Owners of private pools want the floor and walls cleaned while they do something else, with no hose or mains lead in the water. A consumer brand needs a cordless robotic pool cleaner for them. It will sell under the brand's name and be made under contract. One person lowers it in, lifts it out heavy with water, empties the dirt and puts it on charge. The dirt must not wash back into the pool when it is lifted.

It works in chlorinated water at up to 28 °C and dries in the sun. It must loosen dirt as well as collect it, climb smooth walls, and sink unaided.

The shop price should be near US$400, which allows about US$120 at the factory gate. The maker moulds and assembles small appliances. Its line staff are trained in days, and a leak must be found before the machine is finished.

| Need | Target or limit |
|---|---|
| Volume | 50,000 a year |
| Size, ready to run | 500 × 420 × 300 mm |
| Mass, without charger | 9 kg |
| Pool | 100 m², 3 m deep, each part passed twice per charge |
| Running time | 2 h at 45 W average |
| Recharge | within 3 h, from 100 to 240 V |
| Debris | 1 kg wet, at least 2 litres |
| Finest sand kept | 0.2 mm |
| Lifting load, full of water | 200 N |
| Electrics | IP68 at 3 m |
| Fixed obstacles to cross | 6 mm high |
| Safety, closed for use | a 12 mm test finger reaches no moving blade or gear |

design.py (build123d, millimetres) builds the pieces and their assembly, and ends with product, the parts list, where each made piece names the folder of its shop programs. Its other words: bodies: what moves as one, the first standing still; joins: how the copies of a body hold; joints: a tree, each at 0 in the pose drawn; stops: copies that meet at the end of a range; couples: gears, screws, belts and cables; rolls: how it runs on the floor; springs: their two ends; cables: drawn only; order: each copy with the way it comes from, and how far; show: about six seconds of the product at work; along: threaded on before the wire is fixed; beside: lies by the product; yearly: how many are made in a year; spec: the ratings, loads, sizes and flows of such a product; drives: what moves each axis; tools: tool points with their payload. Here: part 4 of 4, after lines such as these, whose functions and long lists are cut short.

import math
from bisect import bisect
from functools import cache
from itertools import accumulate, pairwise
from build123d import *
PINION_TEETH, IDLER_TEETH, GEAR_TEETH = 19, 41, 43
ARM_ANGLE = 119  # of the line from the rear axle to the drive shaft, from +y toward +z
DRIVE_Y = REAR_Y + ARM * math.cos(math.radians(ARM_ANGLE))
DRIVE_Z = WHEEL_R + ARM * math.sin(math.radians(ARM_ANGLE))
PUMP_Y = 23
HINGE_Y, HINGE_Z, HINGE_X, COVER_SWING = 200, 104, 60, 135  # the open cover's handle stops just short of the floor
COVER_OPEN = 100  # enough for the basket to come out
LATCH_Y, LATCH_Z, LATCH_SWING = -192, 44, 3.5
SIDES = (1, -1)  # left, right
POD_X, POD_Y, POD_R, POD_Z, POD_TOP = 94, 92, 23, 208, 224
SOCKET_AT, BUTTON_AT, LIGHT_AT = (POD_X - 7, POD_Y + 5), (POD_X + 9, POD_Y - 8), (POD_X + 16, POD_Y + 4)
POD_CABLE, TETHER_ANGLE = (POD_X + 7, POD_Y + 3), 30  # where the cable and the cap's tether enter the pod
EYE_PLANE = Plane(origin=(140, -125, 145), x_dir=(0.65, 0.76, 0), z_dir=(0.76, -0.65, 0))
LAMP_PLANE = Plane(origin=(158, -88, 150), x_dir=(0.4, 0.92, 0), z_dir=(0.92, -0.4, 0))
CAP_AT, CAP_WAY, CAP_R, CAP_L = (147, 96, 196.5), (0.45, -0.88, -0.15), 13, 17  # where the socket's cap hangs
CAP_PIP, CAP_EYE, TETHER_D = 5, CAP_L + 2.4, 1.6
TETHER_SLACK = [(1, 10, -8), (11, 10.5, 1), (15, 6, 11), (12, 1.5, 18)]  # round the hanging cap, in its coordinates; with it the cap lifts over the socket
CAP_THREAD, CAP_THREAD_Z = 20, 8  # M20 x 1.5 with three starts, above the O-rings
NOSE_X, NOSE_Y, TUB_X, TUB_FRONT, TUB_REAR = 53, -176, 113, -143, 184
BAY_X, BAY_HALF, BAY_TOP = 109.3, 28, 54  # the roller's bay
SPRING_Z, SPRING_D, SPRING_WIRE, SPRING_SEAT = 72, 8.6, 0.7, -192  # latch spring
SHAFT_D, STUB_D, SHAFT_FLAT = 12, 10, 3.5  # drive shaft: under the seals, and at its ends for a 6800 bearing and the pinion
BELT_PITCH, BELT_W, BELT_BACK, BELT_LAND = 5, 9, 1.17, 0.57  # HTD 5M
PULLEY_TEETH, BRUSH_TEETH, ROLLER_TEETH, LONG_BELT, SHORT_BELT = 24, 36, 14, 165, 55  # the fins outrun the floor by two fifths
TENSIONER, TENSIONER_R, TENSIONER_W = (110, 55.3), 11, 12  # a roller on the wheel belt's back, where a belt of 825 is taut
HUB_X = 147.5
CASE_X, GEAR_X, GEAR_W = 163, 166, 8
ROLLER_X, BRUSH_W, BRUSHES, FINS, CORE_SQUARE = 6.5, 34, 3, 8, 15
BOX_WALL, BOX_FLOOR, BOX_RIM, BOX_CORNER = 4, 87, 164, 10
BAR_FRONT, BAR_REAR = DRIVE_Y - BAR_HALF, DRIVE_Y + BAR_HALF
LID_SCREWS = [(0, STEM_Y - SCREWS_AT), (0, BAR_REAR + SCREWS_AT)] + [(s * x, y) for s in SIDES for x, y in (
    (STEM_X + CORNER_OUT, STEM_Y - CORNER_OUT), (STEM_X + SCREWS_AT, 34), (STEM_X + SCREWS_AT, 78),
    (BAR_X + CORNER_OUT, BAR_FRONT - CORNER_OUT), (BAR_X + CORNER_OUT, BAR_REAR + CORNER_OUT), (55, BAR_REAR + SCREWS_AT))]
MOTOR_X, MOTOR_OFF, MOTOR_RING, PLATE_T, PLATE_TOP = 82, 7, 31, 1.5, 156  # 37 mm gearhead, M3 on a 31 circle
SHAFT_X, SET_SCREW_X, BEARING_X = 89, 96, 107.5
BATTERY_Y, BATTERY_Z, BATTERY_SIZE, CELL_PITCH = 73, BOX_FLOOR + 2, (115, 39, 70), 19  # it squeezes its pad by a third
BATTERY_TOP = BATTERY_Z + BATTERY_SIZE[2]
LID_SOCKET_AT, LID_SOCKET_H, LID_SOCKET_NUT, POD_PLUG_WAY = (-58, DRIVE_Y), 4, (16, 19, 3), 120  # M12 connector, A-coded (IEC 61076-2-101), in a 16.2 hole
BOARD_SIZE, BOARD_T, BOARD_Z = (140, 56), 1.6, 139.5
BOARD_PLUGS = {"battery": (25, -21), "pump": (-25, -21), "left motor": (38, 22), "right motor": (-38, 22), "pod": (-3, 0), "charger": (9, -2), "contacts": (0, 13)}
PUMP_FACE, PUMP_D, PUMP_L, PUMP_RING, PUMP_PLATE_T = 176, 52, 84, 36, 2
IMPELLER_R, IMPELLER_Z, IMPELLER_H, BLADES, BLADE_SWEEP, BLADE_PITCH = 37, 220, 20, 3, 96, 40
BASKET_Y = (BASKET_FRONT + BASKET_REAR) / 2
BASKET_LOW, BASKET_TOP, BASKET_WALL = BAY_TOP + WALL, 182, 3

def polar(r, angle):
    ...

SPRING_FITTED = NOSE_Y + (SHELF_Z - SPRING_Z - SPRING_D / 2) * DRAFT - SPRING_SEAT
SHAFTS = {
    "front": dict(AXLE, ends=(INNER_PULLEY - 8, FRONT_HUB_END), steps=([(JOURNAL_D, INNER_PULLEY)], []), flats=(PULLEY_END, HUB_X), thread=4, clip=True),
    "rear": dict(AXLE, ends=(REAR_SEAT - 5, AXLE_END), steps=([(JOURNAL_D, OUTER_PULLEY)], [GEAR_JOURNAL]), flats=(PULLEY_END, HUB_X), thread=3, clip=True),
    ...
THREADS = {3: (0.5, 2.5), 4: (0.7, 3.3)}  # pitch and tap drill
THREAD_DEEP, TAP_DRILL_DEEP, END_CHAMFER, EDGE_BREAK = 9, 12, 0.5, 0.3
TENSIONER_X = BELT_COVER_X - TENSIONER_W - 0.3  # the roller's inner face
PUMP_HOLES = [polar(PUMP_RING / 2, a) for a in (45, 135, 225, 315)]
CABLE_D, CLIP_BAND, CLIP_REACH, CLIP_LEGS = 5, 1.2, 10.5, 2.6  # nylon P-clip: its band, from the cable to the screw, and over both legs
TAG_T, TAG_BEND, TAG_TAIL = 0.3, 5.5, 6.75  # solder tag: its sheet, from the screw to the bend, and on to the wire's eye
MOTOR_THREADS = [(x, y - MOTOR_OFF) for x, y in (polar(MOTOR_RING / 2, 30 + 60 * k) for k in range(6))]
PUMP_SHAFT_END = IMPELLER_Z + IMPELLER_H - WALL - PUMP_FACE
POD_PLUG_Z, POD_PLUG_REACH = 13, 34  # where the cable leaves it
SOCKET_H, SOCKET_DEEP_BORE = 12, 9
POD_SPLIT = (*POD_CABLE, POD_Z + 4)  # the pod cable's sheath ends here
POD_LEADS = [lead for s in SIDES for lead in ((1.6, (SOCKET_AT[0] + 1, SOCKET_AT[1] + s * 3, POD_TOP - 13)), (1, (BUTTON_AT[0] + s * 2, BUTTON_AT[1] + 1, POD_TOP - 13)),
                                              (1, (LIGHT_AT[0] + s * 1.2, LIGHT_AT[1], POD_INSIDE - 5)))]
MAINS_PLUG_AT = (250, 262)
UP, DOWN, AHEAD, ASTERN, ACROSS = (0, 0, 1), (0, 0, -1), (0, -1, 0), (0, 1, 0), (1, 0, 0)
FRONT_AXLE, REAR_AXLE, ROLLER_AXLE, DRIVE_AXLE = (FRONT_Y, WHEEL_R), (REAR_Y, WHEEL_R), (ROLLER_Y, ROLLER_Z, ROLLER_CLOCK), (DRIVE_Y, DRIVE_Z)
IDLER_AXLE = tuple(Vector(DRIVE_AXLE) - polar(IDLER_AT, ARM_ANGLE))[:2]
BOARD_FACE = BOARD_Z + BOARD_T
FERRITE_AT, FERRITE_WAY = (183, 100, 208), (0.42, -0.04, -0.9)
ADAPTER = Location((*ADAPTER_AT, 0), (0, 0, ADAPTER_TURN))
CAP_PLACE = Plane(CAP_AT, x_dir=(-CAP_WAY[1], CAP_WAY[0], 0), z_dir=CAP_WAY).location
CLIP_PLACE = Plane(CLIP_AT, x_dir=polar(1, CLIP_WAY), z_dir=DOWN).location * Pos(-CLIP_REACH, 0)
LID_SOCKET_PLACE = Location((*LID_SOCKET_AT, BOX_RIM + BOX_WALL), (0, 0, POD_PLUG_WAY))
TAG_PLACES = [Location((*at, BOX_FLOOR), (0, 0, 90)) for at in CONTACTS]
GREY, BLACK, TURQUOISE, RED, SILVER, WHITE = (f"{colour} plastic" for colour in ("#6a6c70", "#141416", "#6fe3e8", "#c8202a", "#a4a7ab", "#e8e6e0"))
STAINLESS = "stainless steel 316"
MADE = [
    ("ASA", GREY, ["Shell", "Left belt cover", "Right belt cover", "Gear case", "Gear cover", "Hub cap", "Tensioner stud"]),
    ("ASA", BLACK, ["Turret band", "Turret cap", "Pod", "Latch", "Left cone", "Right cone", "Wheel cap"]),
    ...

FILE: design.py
# Machine screws and set screws carry a locking patch. The motor screws go 2.5 deep, since the gearhead allows 3.
FASTENERS = {
    "TAPPING 2.9x9.5": ["Deflector screw", "Bearer screw", "Gear cover screw", "Board screw", "Flap screw", "Visor screw", "Pod screw"],
    "TAPPING 2.9x13": ["Drain screw", "Lid screw"],
    "TAPPING 3.5x9.5": ["Cone screw", "Pump plate screw", "Clip screw"],
    "TAPPING 3.5x13": ["Weight screw", "Float screw", "Belt cover screw", "Tensioner screw", "Mount screw", "Guide screw", "Handle screw"],
    "TAPPING 3.5x16": ["Neck screw"],
    "ISO7045 M3x4": ["Motor screw"],
    "ISO7045 M3x8": ["Hub screw", "Impeller screw"],
    "ISO7045 M4x8": ["Roller screw", "Pump screw"],
    "ISO7045 M4x10": ["Wheel screw"],
    "ISO7045 M4x12": ["Water contact"],
    "ISO10511 M4": ["Contact nut"],
    "ISO4026 M3x4": ["Set screw"],
    "ISO7089 M4": ["Roller washer"],
    "DIN6799 5": ["Axle clip"],
    "BEARING 6800": ["Bearing outer ring", "Bearing inner ring"],
}
GEAR_MOTOR = "gear motor 37 mm, 24 V, 100 rpm, 0.35 N m, encoder"
PUMP_MOTOR = "DC motor 52 mm, 24 V, 45 W, 3000 rpm, 0.14 N m, ball bearings, 8 mm stainless shaft, with thermal cut-out"
LID_SOCKET = "M12 panel socket, A-coded, 5 poles, 60 V 4 A, M16 x 1.5, IP68, with sealing ring, locknut and leads"
SOCKET = "charging socket, 2 poles, keyed, 30 V 5 A, M16 x 1, IP68, with a thread M20 x 1.5 for its cap"
BUTTON = "push button switch, 30 V 0.5 A, M10 x 0.75, IP68"


def bought(name, material, finish, grams, *threads, **more):
    return dict(bought=name, material=material, finish=finish, grams=grams, **({"threads": list(threads)} if threads else {}), **more)


def thread(male, d, pitch, start, end, at=(0, 0)):
    return {"male": male, "d": d, "pitch": pitch, "from": [*at, start], "to": [*at, end]}


def bush(size, flange, grams):
    return bought(f"flanged plain bush {size}, flange {flange}, plastic", "acetal (POM)", "dark grey plastic", grams)

def timing_belt(teeth):
    return bought(f"timing belt round-tooth 5 mm, {BELT_W} wide, endless, {teeth * BELT_PITCH} long, {teeth} teeth", "rubber", "black rubber", round(teeth * 0.153, 1), flexible=True)


pieces = {name: {"folder": name.lower().replace(" ", "_"), "material": material, "finish": finish} for material, finish, names in MADE for name in names}
pieces |= {name: {"bought": size, "material": STAINLESS, "finish": "stainless steel"} for size, names in FASTENERS.items() for name in names}
pieces |= {
    "Inner bush": bush("6 x 8 x 6", 12, 0.28),
    "Outer bush": bush("8 x 10 x 7.5", 15, 0.45),
    "Roller bush": bush("8 x 10 x 5.5", 15, 0.37),
    "Gear bush": bush("6 x 8 x 4", 12, 0.22),
    "Wheel belt": timing_belt(LONG_BELT),
    "Roller belt": timing_belt(SHORT_BELT),
    "Drive seal": bought("rotary shaft seal 12 x 22 x 7, type A, FKM, stainless spring", "rubber FKM", "black rubber", 4.2),
    "Pump seal": bought("rotary shaft seal 8 x 22 x 7, type A, FKM, stainless spring", "rubber FKM", "black rubber", 5),
    **{name: bought("large or penny washer ISO7093 M3.5, 11 x 0.8, stainless", STAINLESS, "stainless steel", 0.5) for name in ("Float washer", "Tensioner washer")},
    "Hinge pin": bought("grooved pin 5 x 16, round head, stainless, ISO 8746", STAINLESS, "stainless steel", 3.3),
    "Cable clip": bought("nylon P-clip 5 mm, 10 wide, M4, black", "pa6", BLACK, 0.6, flexible=True),
    "Potting": bought("potting resin, two-part polyurethane", "resin", BLACK, 14),
    "Gear motor": bought(GEAR_MOTOR, "steel", "zinc steel", 170, *(thread(False, 3, 0.5, 0, -3, at) for at in MOTOR_THREADS)),
    "Gear motor shaft": bought(GEAR_MOTOR, "steel", "steel", 7),
    "Pump motor": bought(PUMP_MOTOR, "steel", "zinc steel", 709, *(thread(False, 4, 0.7, 0, -7, at) for at in PUMP_HOLES)),
    "Pump motor shaft": bought(PUMP_MOTOR, STAINLESS, "stainless steel", 27, thread(False, 3, 0.5, PUMP_SHAFT_END, PUMP_SHAFT_END - 10)),
    "Battery": bought("lithium-ion battery pack 6S2P 18650, 21.6 V 5 Ah, with protection board and thermistor", "steel", "#2a62b8 plastic", 650),
    "Contact ring": {"bought": "ORING 4x1", "material": "rubber FKM", "finish": "black rubber"},
    "Contact tag": bought("solder tag M4, bent 45 degrees, tinned brass", "brass C260", "tin", 0.15),
    "Magnet": bought("neodymium magnet 8 x 3, magnetised along its axis, sealed in ABS, 10 x 5 outside", "ABS", BLACK, 1.3),
    "Reed switch": bought("reed switch, normally open, moulded, for upright soldering", "pa6", BLACK, 0.7),
    "Lid socket": bought(LID_SOCKET, "pa6", BLACK, 5, thread(True, 16, 1.5, 0, -10), thread(False, 12, 1, LID_SOCKET_H, LID_SOCKET_H - 9)),
    "Lid socket nut": bought(LID_SOCKET, "pa6", BLACK, 0.4, thread(False, 16, 1.5, 0, 3)),
    "Pod plug": bought("M12 angled plug, A-coded, 5 poles, 60 V 4 A, IP68, moulded on its lead", "TPU", BLACK, 9, thread(True, 12, 1, 0, -8.5)),
    "Socket": bought(SOCKET, "pa6", BLACK, 7, thread(True, 16, 1, 0, -11)),
    "Socket nut": bought(SOCKET, "pa6", BLACK, 0.4, thread(False, 16, 1, 0, 3)),
    "Socket ring": {"bought": "ORING 19x2", "material": "silicone", "finish": "#e8703a rubber"},
    "Button": bought(BUTTON, "pa6", TURQUOISE, 3, thread(True, 10, 0.75, 0, -11)),
    "Button nut": bought(BUTTON, "pa6", BLACK, 0.2, thread(False, 10, 0.75, 0, 2.5)),
    "Indicator": {"bought": "LED 3", "finish": "dark green plastic"},
    "Charge plug": bought("charging plug, 2 poles, keyed, 30 V 5 A, moulded on its lead", "PVC", BLACK, 16),
    "Ferrite": bought("ferrite sleeve, moulded on its lead", "PVC", BLACK, 14),
    "Adapter": bought("desktop power adapter, lithium charger 100-240 V to 25.2 V 3 A, class II", "PC", BLACK, 290),
    "Mains plug": bought("mains plug, 2 flat pins, moulded on its cord", "PVC", BLACK, 18),
}
for name, kind in (("Front axle", "front"), ("Rear axle", "rear"), ("Roller axle", "roller")):
    size, end = SHAFTS[kind]["thread"], SHAFTS[kind]["ends"][1]
    pieces[name]["threads"] = [thread(False, size, THREADS[size][0], end, end - THREAD_DEEP)]
pieces["Drive shaft"]["threads"] = [{"male": False, "d": 3, "pitch": 0.5, "from": [STUB_D / 2, 0, SET_SCREW_X], "to": [3, 0, SET_SCREW_X]}]
pieces["Socket cap"]["threads"] = [thread(False, CAP_THREAD, 1.5, CAP_THREAD_Z, CAP_L - 4)]  # moulded, on a core that unscrews


def copies(name, count, first=1):
    return [f"{name}-{k}" for k in range(first, first + count)]


def one(*names):
    return [f"{name}-1" for name in names]


def put(names, way, travel=60, **more):
    return {"put": names if isinstance(names, list) else [names], "from": list(way), "travel": travel, **more}


def group(name, first, *steps):
    return {"group": name, "steps": [{"put": first if isinstance(first, list) else [first]}, *steps]}


def hinge(name, y, z, x=0, axis=ACROSS, **more):
    return {"name": name, "type": "hinge", "on": "frame", "moves": name, "at": [x, y, z], "axis": list(axis), **more}


def cable(d, body, *points):
    """Points on one body; a point that is a name moves the rest to that body."""
    through = []
    for point in points:
        if isinstance(point, str):
            body = point
        else:
            through.append([body, list(point)])
    for k, row in enumerate(through):
        row.append(list((Vector(through[min(k + 1, len(through) - 1)][1]) - Vector(through[max(k - 1, 0)][1])).normalized()))
    return {"d": d, "finish": "black rubber", "through": through}


def on_cap(*point):
    return tuple((CAP_PLACE * Pos(*point)).position)


def through_clip():
    return [tuple((CLIP_PLACE * Pos(0, y, CABLE_D / 2 + CLIP_BAND)).position) for y in (9, 4, -4, -9)]


TRIM = one("Left eye", "Right eye", "Left pupil", "Right pupil")
bodies = {
    "frame": one("Chassis"),
    "cover": one("Shell", "Visor", "Left vent", "Right vent", "Turret band", "Turret cap", "Grille", "Handle", "Pod", "Socket", "Socket nut", "Button", "Button nut", "Indicator", "Potting")
    + TRIM + copies("Visor screw", 4) + copies("Handle screw", 4) + copies("Pod screw", 2) + copies("Socket ring", 2) + one("Cable clip", "Clip screw", "Magnet"),
    "plug": one("Charge plug"),
    "socket cap": one("Socket cap"),
    "latch": one("Latch"),
    "basket": one("Basket", "Inlet flap", "Basket lid", "Lid mesh", "Lid ring") + copies("Long mesh", 2) + copies("Short mesh", 2) + copies("Flap screw", 3) + ["Clamp strip-2"],
    "impeller": one("Pump motor shaft", "Impeller", "Impeller screw"),
}
# Trim is welded on by ultrasound, and mesh and the lid's ring by hot plate; the ridges that melt are left off
joins = [[name, "Shell-1", "weld"] for name in one("Left vent", "Right vent", "Turret band", "Turret cap", "Grille")] + [[name, "Visor-1", "weld"] for name in TRIM]
joins += [[name, "Basket-1", "weld"] for name in copies("Long mesh", 2) + copies("Short mesh", 2)] + [["Lid mesh-1", "Basket lid-1", "weld"], ["Lid ring-1", "Basket lid-1", "weld"], ["Basket lid-1", "Basket-1", "rests"]]
# Each pressed bush and bearing is also shut in by the piece in front of it. The seals' rubber cases are sold 0.3 oversize, and the water presses them home.
joins += [[name, "Chassis-1", "press"] for name in copies("Hinge pin", 2) + copies("Roller bush", 2) + copies("Inner bush", 2, 3)]
joins += [[name, "Motor box-1", "press"] for name in copies("Bearing outer ring", 2) + copies("Drive seal", 4)]
joins += [[name, "Box lid-1", "press"] for name in copies("Pump seal", 2)] + [["Indicator-1", "Pod-1", "glue"], ["Potting-1", "Pod-1", "glue"], ["Cover seal-1", "Chassis-1", "glue"], ["Inlet ring-1", "Chassis-1", "glue"], ["Magnet-1", "Shell-1", "glue"], ["Reed switch-1", "Main board-1", "glue"], ["Battery pad-1", "Motor box-1", "glue"]]
joints = [
    hinge("impeller", PUMP_Y, IMPELLER_Z, axis=UP),
    hinge("latch", LATCH_Y, LATCH_Z, axis=(-1, 0, 0), range=[0, LATCH_SWING]),
    hinge("cover", HINGE_Y, HINGE_Z, axis=(-1, 0, 0), range=[0, COVER_SWING], after={"latch": LATCH_SWING}, holds_by="hand"),
    {"name": "basket", "type": "slide", "on": "frame", "moves": "basket", "at": [0, BASKET_Y, BASKET_LOW], "axis": list(UP), "range": [0, 150], "after": {"latch": LATCH_SWING, "cover": COVER_OPEN}, "comes_out": True, "holds_by": "hand"},
    {"name": "plug", "type": "slide", "on": "cover", "moves": "plug", "at": [*SOCKET_AT, POD_TOP + SOCKET_H], "axis": list(UP), "range": [0, 30], "loose": True},
    {"name": "socket cap", "type": "hinge", "on": "cover", "moves": "socket cap", "at": list(on_cap(0, 0, CAP_EYE)), "axis": list(CAP_WAY), "slack": True},
]
# Speeds are those under load at 21.6 V: 2700 rpm at the pump, 78 rpm at the gear motors. The pump's peak is what its current limit allows.
drives = [{"joint": "impeller", "by": one("Pump motor", "Pump motor shaft"), "rated": 0.14, "peak": 0.3, "speed": 2700 * 6, "brake": False}]
couples, wheels = [], []
box_steps, side_steps = [], []
REDUCTION = GEAR_TEETH / PINION_TEETH
for k, (side, s) in enumerate((("left", 1), ("right", -1)), 1):
    def own(*names):
        return [f"{name}-{k}" for name in names]

    def share(name, count):
        return copies(name, count, (k - 1) * count + 1)

    out, inward = (s, 0, 0), (-s, 0, 0)
    motor, idle, rear, front, roller, tensioner = (f"{side} {name}" for name in ("motor", "idler", "rear wheel", "front wheel", "roller", "tensioner"))
    cone, belt_cover, drain_clamp = one(*(f"{side.title()} {name}" for name in ("cone", "belt cover", "drain clamp")))
    front_pulley, rear_pulley = own("Twin pulley", "Pulley")
    front_flange, rear_flange = f"Pulley flange-{k}", f"Pulley flange-{k + 2}"
    roller_clip, rear_clip, brushes = f"Axle clip-{k + 2}", f"Axle clip-{k + 4}", list(zip(share("Brush", BRUSHES), share("Roller core", BRUSHES)))
    bodies[motor] = own("Gear motor shaft", "Drive shaft", "Set screw", "Bearing inner ring", "Pinion")
    bodies[idle], bodies[tensioner] = own("Idler"), own("Tensioner roller")
    bodies[rear] = own("Rear axle", "Rear wheel", "Rear tyre", "Wheel gear", "Hub cap", "Hub screw") + [rear_pulley, rear_flange, rear_clip]
    bodies[front] = own("Front axle", "Axle clip", "Front wheel", "Front tyre", "Wheel cap", "Wheel screw") + [front_pulley, front_flange]
    bodies[roller] = own("Roller axle", "Roller pulley", "Roller washer", "Roller screw") + [roller_clip] + share("Roller core", BRUSHES) + share("Brush", BRUSHES)
    joints += [hinge(name, *axle[:2], s * x) for name, axle, x in (
        (rear, REAR_AXLE, HUB_X), (idle, IDLER_AXLE, GEAR_X), (motor, DRIVE_AXLE, BEARING_X), (front, FRONT_AXLE, HUB_X), (roller, ROLLER_AXLE, BAY_X / 2),
        (tensioner, TENSIONER, TENSIONER_X))]
    drives.append({"joint": rear, "by": own("Gear motor", "Gear motor shaft"), "rated": 0.75, "peak": 2, "speed": round(78 * 6 / REDUCTION), "brake": False})
    couples += [  # the wheel belt is tightened by its roller; the roller belt's centres are both set by the cone's brim
        {"follows": idle, "drive": rear, "ratio": -GEAR_TEETH / IDLER_TEETH, "between": own("Idler", "Wheel gear")},
        {"follows": motor, "drive": idle, "ratio": -IDLER_TEETH / PINION_TEETH, "between": own("Pinion", "Idler")},
        {"follows": front, "drive": rear, "between": [front_pulley, rear_pulley], "belt": f"Wheel belt-{k}"},
        {"follows": tensioner, "drive": rear, "between": [f"Tensioner roller-{k}", rear_pulley], "belt": f"Wheel belt-{k}", "crossed": True},
        {"follows": roller, "drive": front, "between": [f"Roller pulley-{k}", front_pulley], "belt": f"Roller belt-{k}"},
    ]
    wheels += [[rear, f"Rear tyre-{k}"], [front, f"Front tyre-{k}"]]
    joins += [[*own(*pair), "press"] for pair in (("Front tyre", "Front wheel"), ("Rear tyre", "Rear wheel"), ("Bearing inner ring", "Drive shaft"))] + [[*pair, "press"] for pair in brushes]
    joins += [[name, host, "press"] for names, host in ((own("Inner bush"), cone), (own("Outer bush"), belt_cover), (share("Gear bush", 2), f"Gear cover-{k}")) for name in names]
    joins += [[*own("Axle clip", "Front axle"), "snap"], [roller_clip, f"Roller axle-{k}", "snap"], [rear_clip, f"Rear axle-{k}", "snap"]]
    joins += [[front_flange, front_pulley, "weld"], [rear_flange, rear_pulley, "weld"]]
    box_steps += [
        group(f"{side} gear motor", own("Motor plate"), put(own("Gear motor", "Gear motor shaft"), inward), put(share("Motor screw", 4), out, 20)), put(f"@{side} gear motor", UP, 100),
        group(f"{side} drive shaft", own("Drive shaft"), put(own("Bearing outer ring", "Bearing inner ring"), inward)), put(f"@{side} drive shaft", out, 100),
        put(own("Set screw"), (0, *polar(1, ARM_ANGLE)), 70), *(put(name, out, 80) for name in share("Drive seal", 2)),
    ]
    side_steps += [
        put(own("Drain flap"), DOWN), put(drain_clamp, DOWN), put(share("Drain screw", 2), DOWN),
        put([f"Roller bush-{k}", f"Inner bush-{k + 2}"], out),
        group(f"{side} cone", cone, put(own("Inner bush"), out)), put(f"@{side} cone", out, 100), put(share("Cone screw", 2), out, 80),
        *(step for sleeve, core in brushes for step in (group(sleeve.lower(), core, put(sleeve, out)), put(f"@{sleeve.lower()}", DOWN))),
        put(own("Roller axle"), out, 130), put(roller_clip, DOWN), put(own("Roller pulley"), out), put(own("Roller washer"), out), put(own("Roller screw"), out), put(own("Roller belt"), out),
        *(step for name, axle, wheel, disc, ring in ((front, "Front axle", front_pulley, front_flange, f"Axle clip-{k}"), (rear, "Rear axle", rear_pulley, rear_flange, rear_clip)) for step in (
            group(f"{name} pulley", wheel, put(disc, out)), group(f"{name} axle", own(axle), put(f"@{name} pulley", inward), put(ring, (0, *polar(-1, ARM_ANGLE)))))),
        put(f"@{front} axle", out), put(own("Wheel belt"), out),
        {"put": [f"@{rear} axle"], "path": [[s * 7, 0, 0], [0, -10, 0], [s * 60, 0, 0]]},  # its pulley enters the slack belt ahead of its place, and is drawn back to the bush
        group(tensioner, own("Tensioner stud"), put(own("Tensioner roller"), out)),
        group(f"{side} belt cover", belt_cover, put(own("Outer bush"), inward), put(f"@{tensioner}", inward), put(own("Tensioner washer"), out), put(own("Tensioner screw"), out)),
        put(f"@{side} belt cover", out, 80), put(share("Belt cover screw", 4), out),
        group(f"{side} front rim", own("Front wheel"), put(own("Front tyre"), out)), put(f"@{side} front rim", out), put(own("Wheel cap"), out), put(own("Wheel screw"), out),
        group(f"{side} rear rim", own("Rear wheel"), put(own("Rear tyre"), out)), put(f"@{side} rear rim", out),
        put(own("Gear case"), out, 70), put(share("Neck screw", 3), out, 70), put(own("Wheel gear"), out), put(own("Idler"), out), put(own("Pinion"), out),
        group(f"{side} gear cover", own("Gear cover"), put(share("Gear bush", 2), inward)), put(f"@{side} gear cover", out), put(share("Gear cover screw", 7), out),
        put(own("Hub cap"), out), put(own("Hub screw"), out),
    ]

order = [
    {"put": one("Chassis")},
    put("Deflector-1", DOWN), put("Clamp strip-1", DOWN), put(copies("Deflector screw", 3), DOWN),
    put(copies("Trim weight", 2), UP, 100), put(copies("Weight screw", 4), UP, 100),
    put(copies("Float", 2), UP), put(copies("Float washer", 4), UP, 70), put(copies("Float screw", 4), UP, 70), put("Cover seal-1", UP), put("Inlet ring-1", UP),
    put("Bearer-1", DOWN), put(copies("Bearer screw", 2), DOWN),
    group("pump motor", "Pump plate-1", put(one("Pump motor", "Pump motor shaft"), DOWN, 80), put(copies("Pump screw", 4), UP, 70)),
    group("box lid", "Box lid-1", put("@pump motor", DOWN, 90), put(copies("Pump plate screw", 4), DOWN, 100), *(put(name, UP) for name in copies("Pump seal", 2)),
          put("Lid socket-1", UP), put("Lid socket nut-1", DOWN)),
    group("motor box", "Motor box-1", put(copies("Contact ring", 2), DOWN), put(copies("Water contact", 2), DOWN), put(copies("Contact tag", 2), UP, 90), put(copies("Contact nut", 2), UP, 90),
          *box_steps, group("main board", "Main board-1", put("Reed switch-1", UP)), put("@main board", UP), put(copies("Board screw", 6), UP),
          put("Battery pad-1", UP, 90), put("Battery-1", UP, 90), put("Gasket-1", UP), put("@box lid", UP, 90), put(copies("Lid screw", len(LID_SCREWS)), UP),
          put("Impeller-1", UP), put("Impeller screw-1", UP), put("Flow guide-1", UP, 80), put(copies("Guide screw", 3), UP, 80)),
    put("@motor box", UP, 100), put(copies("Mount screw", 4), DOWN, 80),
    group("basket lid", "Basket lid-1", put("Lid mesh-1", DOWN), put("Lid ring-1", DOWN)),
    group("basket", "Basket-1", *(put(name, UP, 120) for name in copies("Long mesh", 2) + copies("Short mesh", 2)),
          put("Inlet flap-1", UP, 130), put("Clamp strip-2", UP, 130), put(copies("Flap screw", 3), UP, 130), put("@basket lid", UP)),
    put("@basket", UP, 120),
    group("visor", "Visor-1", *(put(name, (s * plane.z_dir.X, plane.z_dir.Y, 0)) for name, (plane, s) in zip(TRIM, ((p, s) for p in (EYE_PLANE, LAMP_PLANE) for s in SIDES)))),
    group("pod", "Pod-1", put("Socket-1", UP), put("Socket nut-1", DOWN), *({"put": [name], "in_place": "opened"} for name in copies("Socket ring", 2)),
          put("Button-1", UP), put("Button nut-1", DOWN), put("Indicator-1", DOWN), {"put": one("Potting"), "in_place": "poured"}),
    group("cover", "Shell-1", put(one("Left vent", "Right vent"), UP), put("Turret band-1", UP), put("Grille-1", UP), put("Turret cap-1", UP),
          put("@visor", AHEAD, 140), put(copies("Visor screw", 4), ASTERN, 20), put("Handle-1", UP), put(copies("Handle screw", 4), DOWN, 130),
          put("@pod", UP), put(copies("Pod screw", 2), UP), put("Cable clip-1", DOWN, 130), put("Clip screw-1", DOWN, 130), put("Magnet-1", DOWN, 130), put("Socket cap-1", UP)),
    put("Pod plug-1", UP), put("@cover", UP, 180),  # the cover is held beside the chassis while its cable is plugged in
    put("Hinge pin-1", ACROSS, 20), put("Hinge pin-2", (-1, 0, 0), 20),
    group("latch", "Latch-1", put("Latch spring-1", ASTERN)),
    put("@latch", DOWN, 130, turn={"at": [0, NOSE_Y, SPRING_Z], "axis": [-1, 0, 0], "angle": 4.1}),
    *side_steps,
    put("Charge plug-1", UP), put(one("Ferrite", "Adapter", "Mains plug"), UP),
]

# Rails: battery, 21.6 V (25.2 V full), 5 Ah, 15 A at most, through fuse F1 of 7.5 A and power switch Q3; 5 V 0.5 A and 3.3 V 0.1 A, made on the main board behind Q3.
#   Charger, 25.2 V 3 A, through the socket, the pod cable's two cores of 0.75 mm2, Micro-Fit plug J7, diodes D5 and D6, and fuse F2 of 5 A: the socket's pins stay dead.
#   The cells end at 4.15 V; the pack's protection board bars the charge if they are hot, cold or run flat.
# Button: it turns Q3 on, and the controller holds it on. A second press, the end of a run or a low pack lets it go: all rails are then off, and the board draws under 50 uA.
#   A charger holds Q3 on for the indicator. Button and indicator reach the board by the pod cable's three cores of 0.14 mm2, the M12 connector in the lid and XH plug J5.
# Gear motors, 0.25 A running, 1 A stalled: a DRV8871 bridge each, set to limit at 0.8 A; two wires for the motor, and a four-core ribbon for the encoder's 3.3 V and its two channels.
# Pump motor, 1.2 ohms, 0.066 N m/A: low-side MOSFET Q1 with a 5 V gate driver and a flywheel diode, two wires of 0.75 mm2. It cleans at 2400 rpm and 0.1 N m, on 33 W of which 8 are heat.
#   Amplifier U9 reads a 20 milliohm shunt and comparator U8 chops the current at 4.9 A; the controller stops it after a second of that, and the motor has its own thermal cut-out.
#   With 11 W for the wheels and 1 W for the board the robot takes 45 W, and the pack's 92 usable Wh last 2 h. In a pool of 28 C the box's air reaches 46 C and the pump motor 78 C.
# Water contacts: a wire from each solder tag to a sense input; the drives stop out of water. The inertial sensor is on the board. There are no brakes.
# Reed switch: soldered on the board and steadied with glue. The cover's magnet closes it; open, it disables Q1's gate driver, and the controller stops the wheels too.
# All sockets on the board face up, and are plugged before the lid goes on. The lid's two leads are long enough for it to be lifted 100 and held aside.
def plug_at(name, aside):
    """Where a lead enters its plug on the main board."""
    x, y = BOARD_PLUGS[name]
    return x + aside, DRIVE_Y + y, BOARD_FACE + 10


def into_plug(name, aside, r, way, start=90):
    """A lead bends down into its plug on that radius, coming from that way in plan; start: how far round the bend begins."""
    x, y, z = plug_at(name, aside)
    return [tuple(Vector(x, y, z + up) + polar(r - along, way)) for along, up in (polar(r, a) for a in range(start, -1, -45))]


def round_board(name, aside, way=90):
    """A wire from below rises between the board's rear edge and the wall, and arches over into its plug."""
    arch = into_plug(name, aside, (BAR_REAR - 0.5 - plug_at(name, aside)[1]) / 2 / math.sin(math.radians(way)), way, 180)
    return [(*arch[0][:2], BOARD_Z - 7), (*arch[0][:2], BOARD_FACE + 3), *arch]


TAG_EYE = Pos(TAG_BEND + polar(TAG_TAIL, 45)[0], 0, polar(TAG_TAIL, 45)[1])
LID_SPLIT = (22, DRIVE_Y - 13, BOX_RIM - 4)  # the sleeve on the lid socket's leads ends here
cables = [
    *(cable(1.8, "frame", (x, BATTERY_Y + 15, BATTERY_TOP - 1), (x, BATTERY_Y + 19, BATTERY_TOP), *into_plug("battery", aside, 8, 270))
      for aside in (-4, 0, 4) for x in plug_at("battery", aside)[:1]),
    *(cable(1.8, "frame", (-PUMP_D / 2 - 1.5, PUMP_Y + aside, 100), (-38 + aside, PUMP_Y - 5 + aside, 104), (-47 + aside, PUMP_Y - 16 + aside, 124), (-45 + aside, PUMP_Y - 2, 146), (x - 10, PUMP_Y + 19, 158),
            (x - 2, BATTERY_Y - 18, BATTERY_TOP + 2), (x, BATTERY_Y + 12, BATTERY_TOP + 2), *into_plug("pump", aside, 9, 270))
      for aside in (-2, 2) for x in plug_at("pump", aside)[:1]),
    *(cable(1.3, "frame", (s * (MOTOR_X - 64.3), DRIVE_Y + aside, DRIVE_Z - 18), (s * 11, DRIVE_Y + 10 + aside, DRIVE_Z - 16 - aside), (s * 20, DRIVE_Y + 23, DRIVE_Z - 8 - aside), *round_board(name, s * aside))
      for s, name in zip(SIDES, ("left motor", "right motor")) for aside in (-4, 0, 4)),
    *(cable(1.2, "frame", tuple((place * TAG_EYE).position), (s * 9, DRIVE_Y + 21, BOX_FLOOR + 14), (s * 8, DRIVE_Y + 28, DRIVE_Z - 5), *round_board("contacts", s * 1.25, 90 - s * 22))
      for s, place in zip(SIDES, TAG_PLACES)),
    cable(3.6, "frame", (*LID_SOCKET_AT, BOX_RIM - 6), (-54, DRIVE_Y + 1, 149.5), (-43, DRIVE_Y + 3, 146), (-30, DRIVE_Y + 4, 149), (-14, DRIVE_Y + 5, 154), (8, DRIVE_Y + 6, 155), (38, DRIVE_Y + 12, 157),
          (54, DRIVE_Y + 8, 158), (60, DRIVE_Y - 2, 159), (54, DRIVE_Y - 12, 159), (38, DRIVE_Y - 15, 160), LID_SPLIT),
    *(cable(d, "frame", LID_SPLIT, *into_plug(name, aside, 8, way)) for d, name, asides, way in ((1, "pod", (-2.5, 0, 2.5), 310), (1.6, "charger", (-1.5, 1.5), 305)) for aside in asides),
    cable(CABLE_D, "frame", tuple((LID_SOCKET_PLACE * Pos(POD_PLUG_REACH, 0, LID_SOCKET_H + POD_PLUG_Z)).position), (-81, 166, 183), (-87, 175, 172), (-90, 179, 154), (-86, 180, 130), (-66, 180, 116),
          (-42, 181, 130), (-20, 181, 155), "cover", (10, 182, 169), *through_clip(), (76, 143, 180), (96, 110, 181), (*POD_CABLE, POD_Z - 10), (*POD_CABLE, POD_Z - 2), POD_SPLIT),  # its loop lets the cover open
    *(cable(d, "cover", POD_SPLIT, end) for d, end in POD_LEADS),
    cable(TETHER_D, "cover", *(tuple(Vector(POD_X, POD_Y, POD_Z + 1) + polar(r, TETHER_ANGLE)) for r in (POD_R - 8, POD_R, POD_R + 5)), (POD_X + 36, POD_Y + 15, POD_Z + 1),
          "socket cap", *(on_cap(*point) for point in TETHER_SLACK), *(on_cap(x, 0, CAP_EYE) for x in (4, 0, -4))),
    cable(3.5, "plug", (*SOCKET_AT, POD_TOP + SOCKET_H + 50), (92, 98, 303), (110, 98, 316), (136, 98, 302),
          "frame", *(tuple(Vector(FERRITE_AT) + Vector(FERRITE_WAY).normalized() * d) for d in (-22, 22)), (225, 95, 130), (241, 70, 92), (237, 75, 8), (244, 7, 2), (262, -12, 2), (283, 0, 12), tuple((ADAPTER * Pos(12, -79, 15.5)).position)),
    cable(6, "frame", tuple((ADAPTER * Pos(0, 91, 15.5)).position), (251, 206, 10), (MAINS_PLUG_AT[0], MAINS_PLUG_AT[1] - 34, 8)),
]

product = {
    "name": "Cordless robotic pool cleaner",
    "yearly": 50000,
    "pieces": pieces,
    "bodies": bodies,
    "joins": joins,
    "joints": joints,
    "stops": [{"joint": "cover", "at": 0, "between": one("Shell", "Chassis")}, {"joint": "latch", "at": 0, "between": one("Latch", "Chassis")},
              {"joint": "latch", "at": LATCH_SWING, "between": one("Latch", "Chassis")}, {"joint": "basket", "at": 0, "between": one("Basket", "Chassis")}],
    "couples": couples,
    "springs": [{"copy": "Latch spring-1", "from": ["latch", [0, SPRING_SEAT, SPRING_Z]], "to": ["frame", [0, SPRING_SEAT + SPRING_FITTED, SPRING_Z]]}],
    "rolls": {"along": list(AHEAD), "wheels": wheels},
    "drives": drives,
    "tools": [{"on": "Basket-1", "at": [0, BASKET_Y, BASKET_LOW], "payload_kg": 1}],
    "cables": cables,
    "beside": one("Adapter", "Mains plug"),
    "order": order,
    "show": [
        {"move": {"plug": 30}, "seconds": 0.5},
        {"move": {"roll": 300, "impeller": 3600}, "seconds": 1.8, "steady": True},
        {"move": {"roll": 0, "impeller": 7200}, "seconds": 1.8, "steady": True},
        {"move": {"latch": LATCH_SWING}, "seconds": 0.3},
        {"move": {"cover": COVER_OPEN}, "seconds": 1},
        {"move": {"basket": 150}, "seconds": 1},
    ],
    "spec": {
        "grams": 8000,
        "volts": 21.6, "watts": 45, "ip": 68, "run_hours": 2,
        "loads": [{"on": "Handle-1", "newtons": 200, "way": list(UP)}],  # lifted out full of water
    },
}
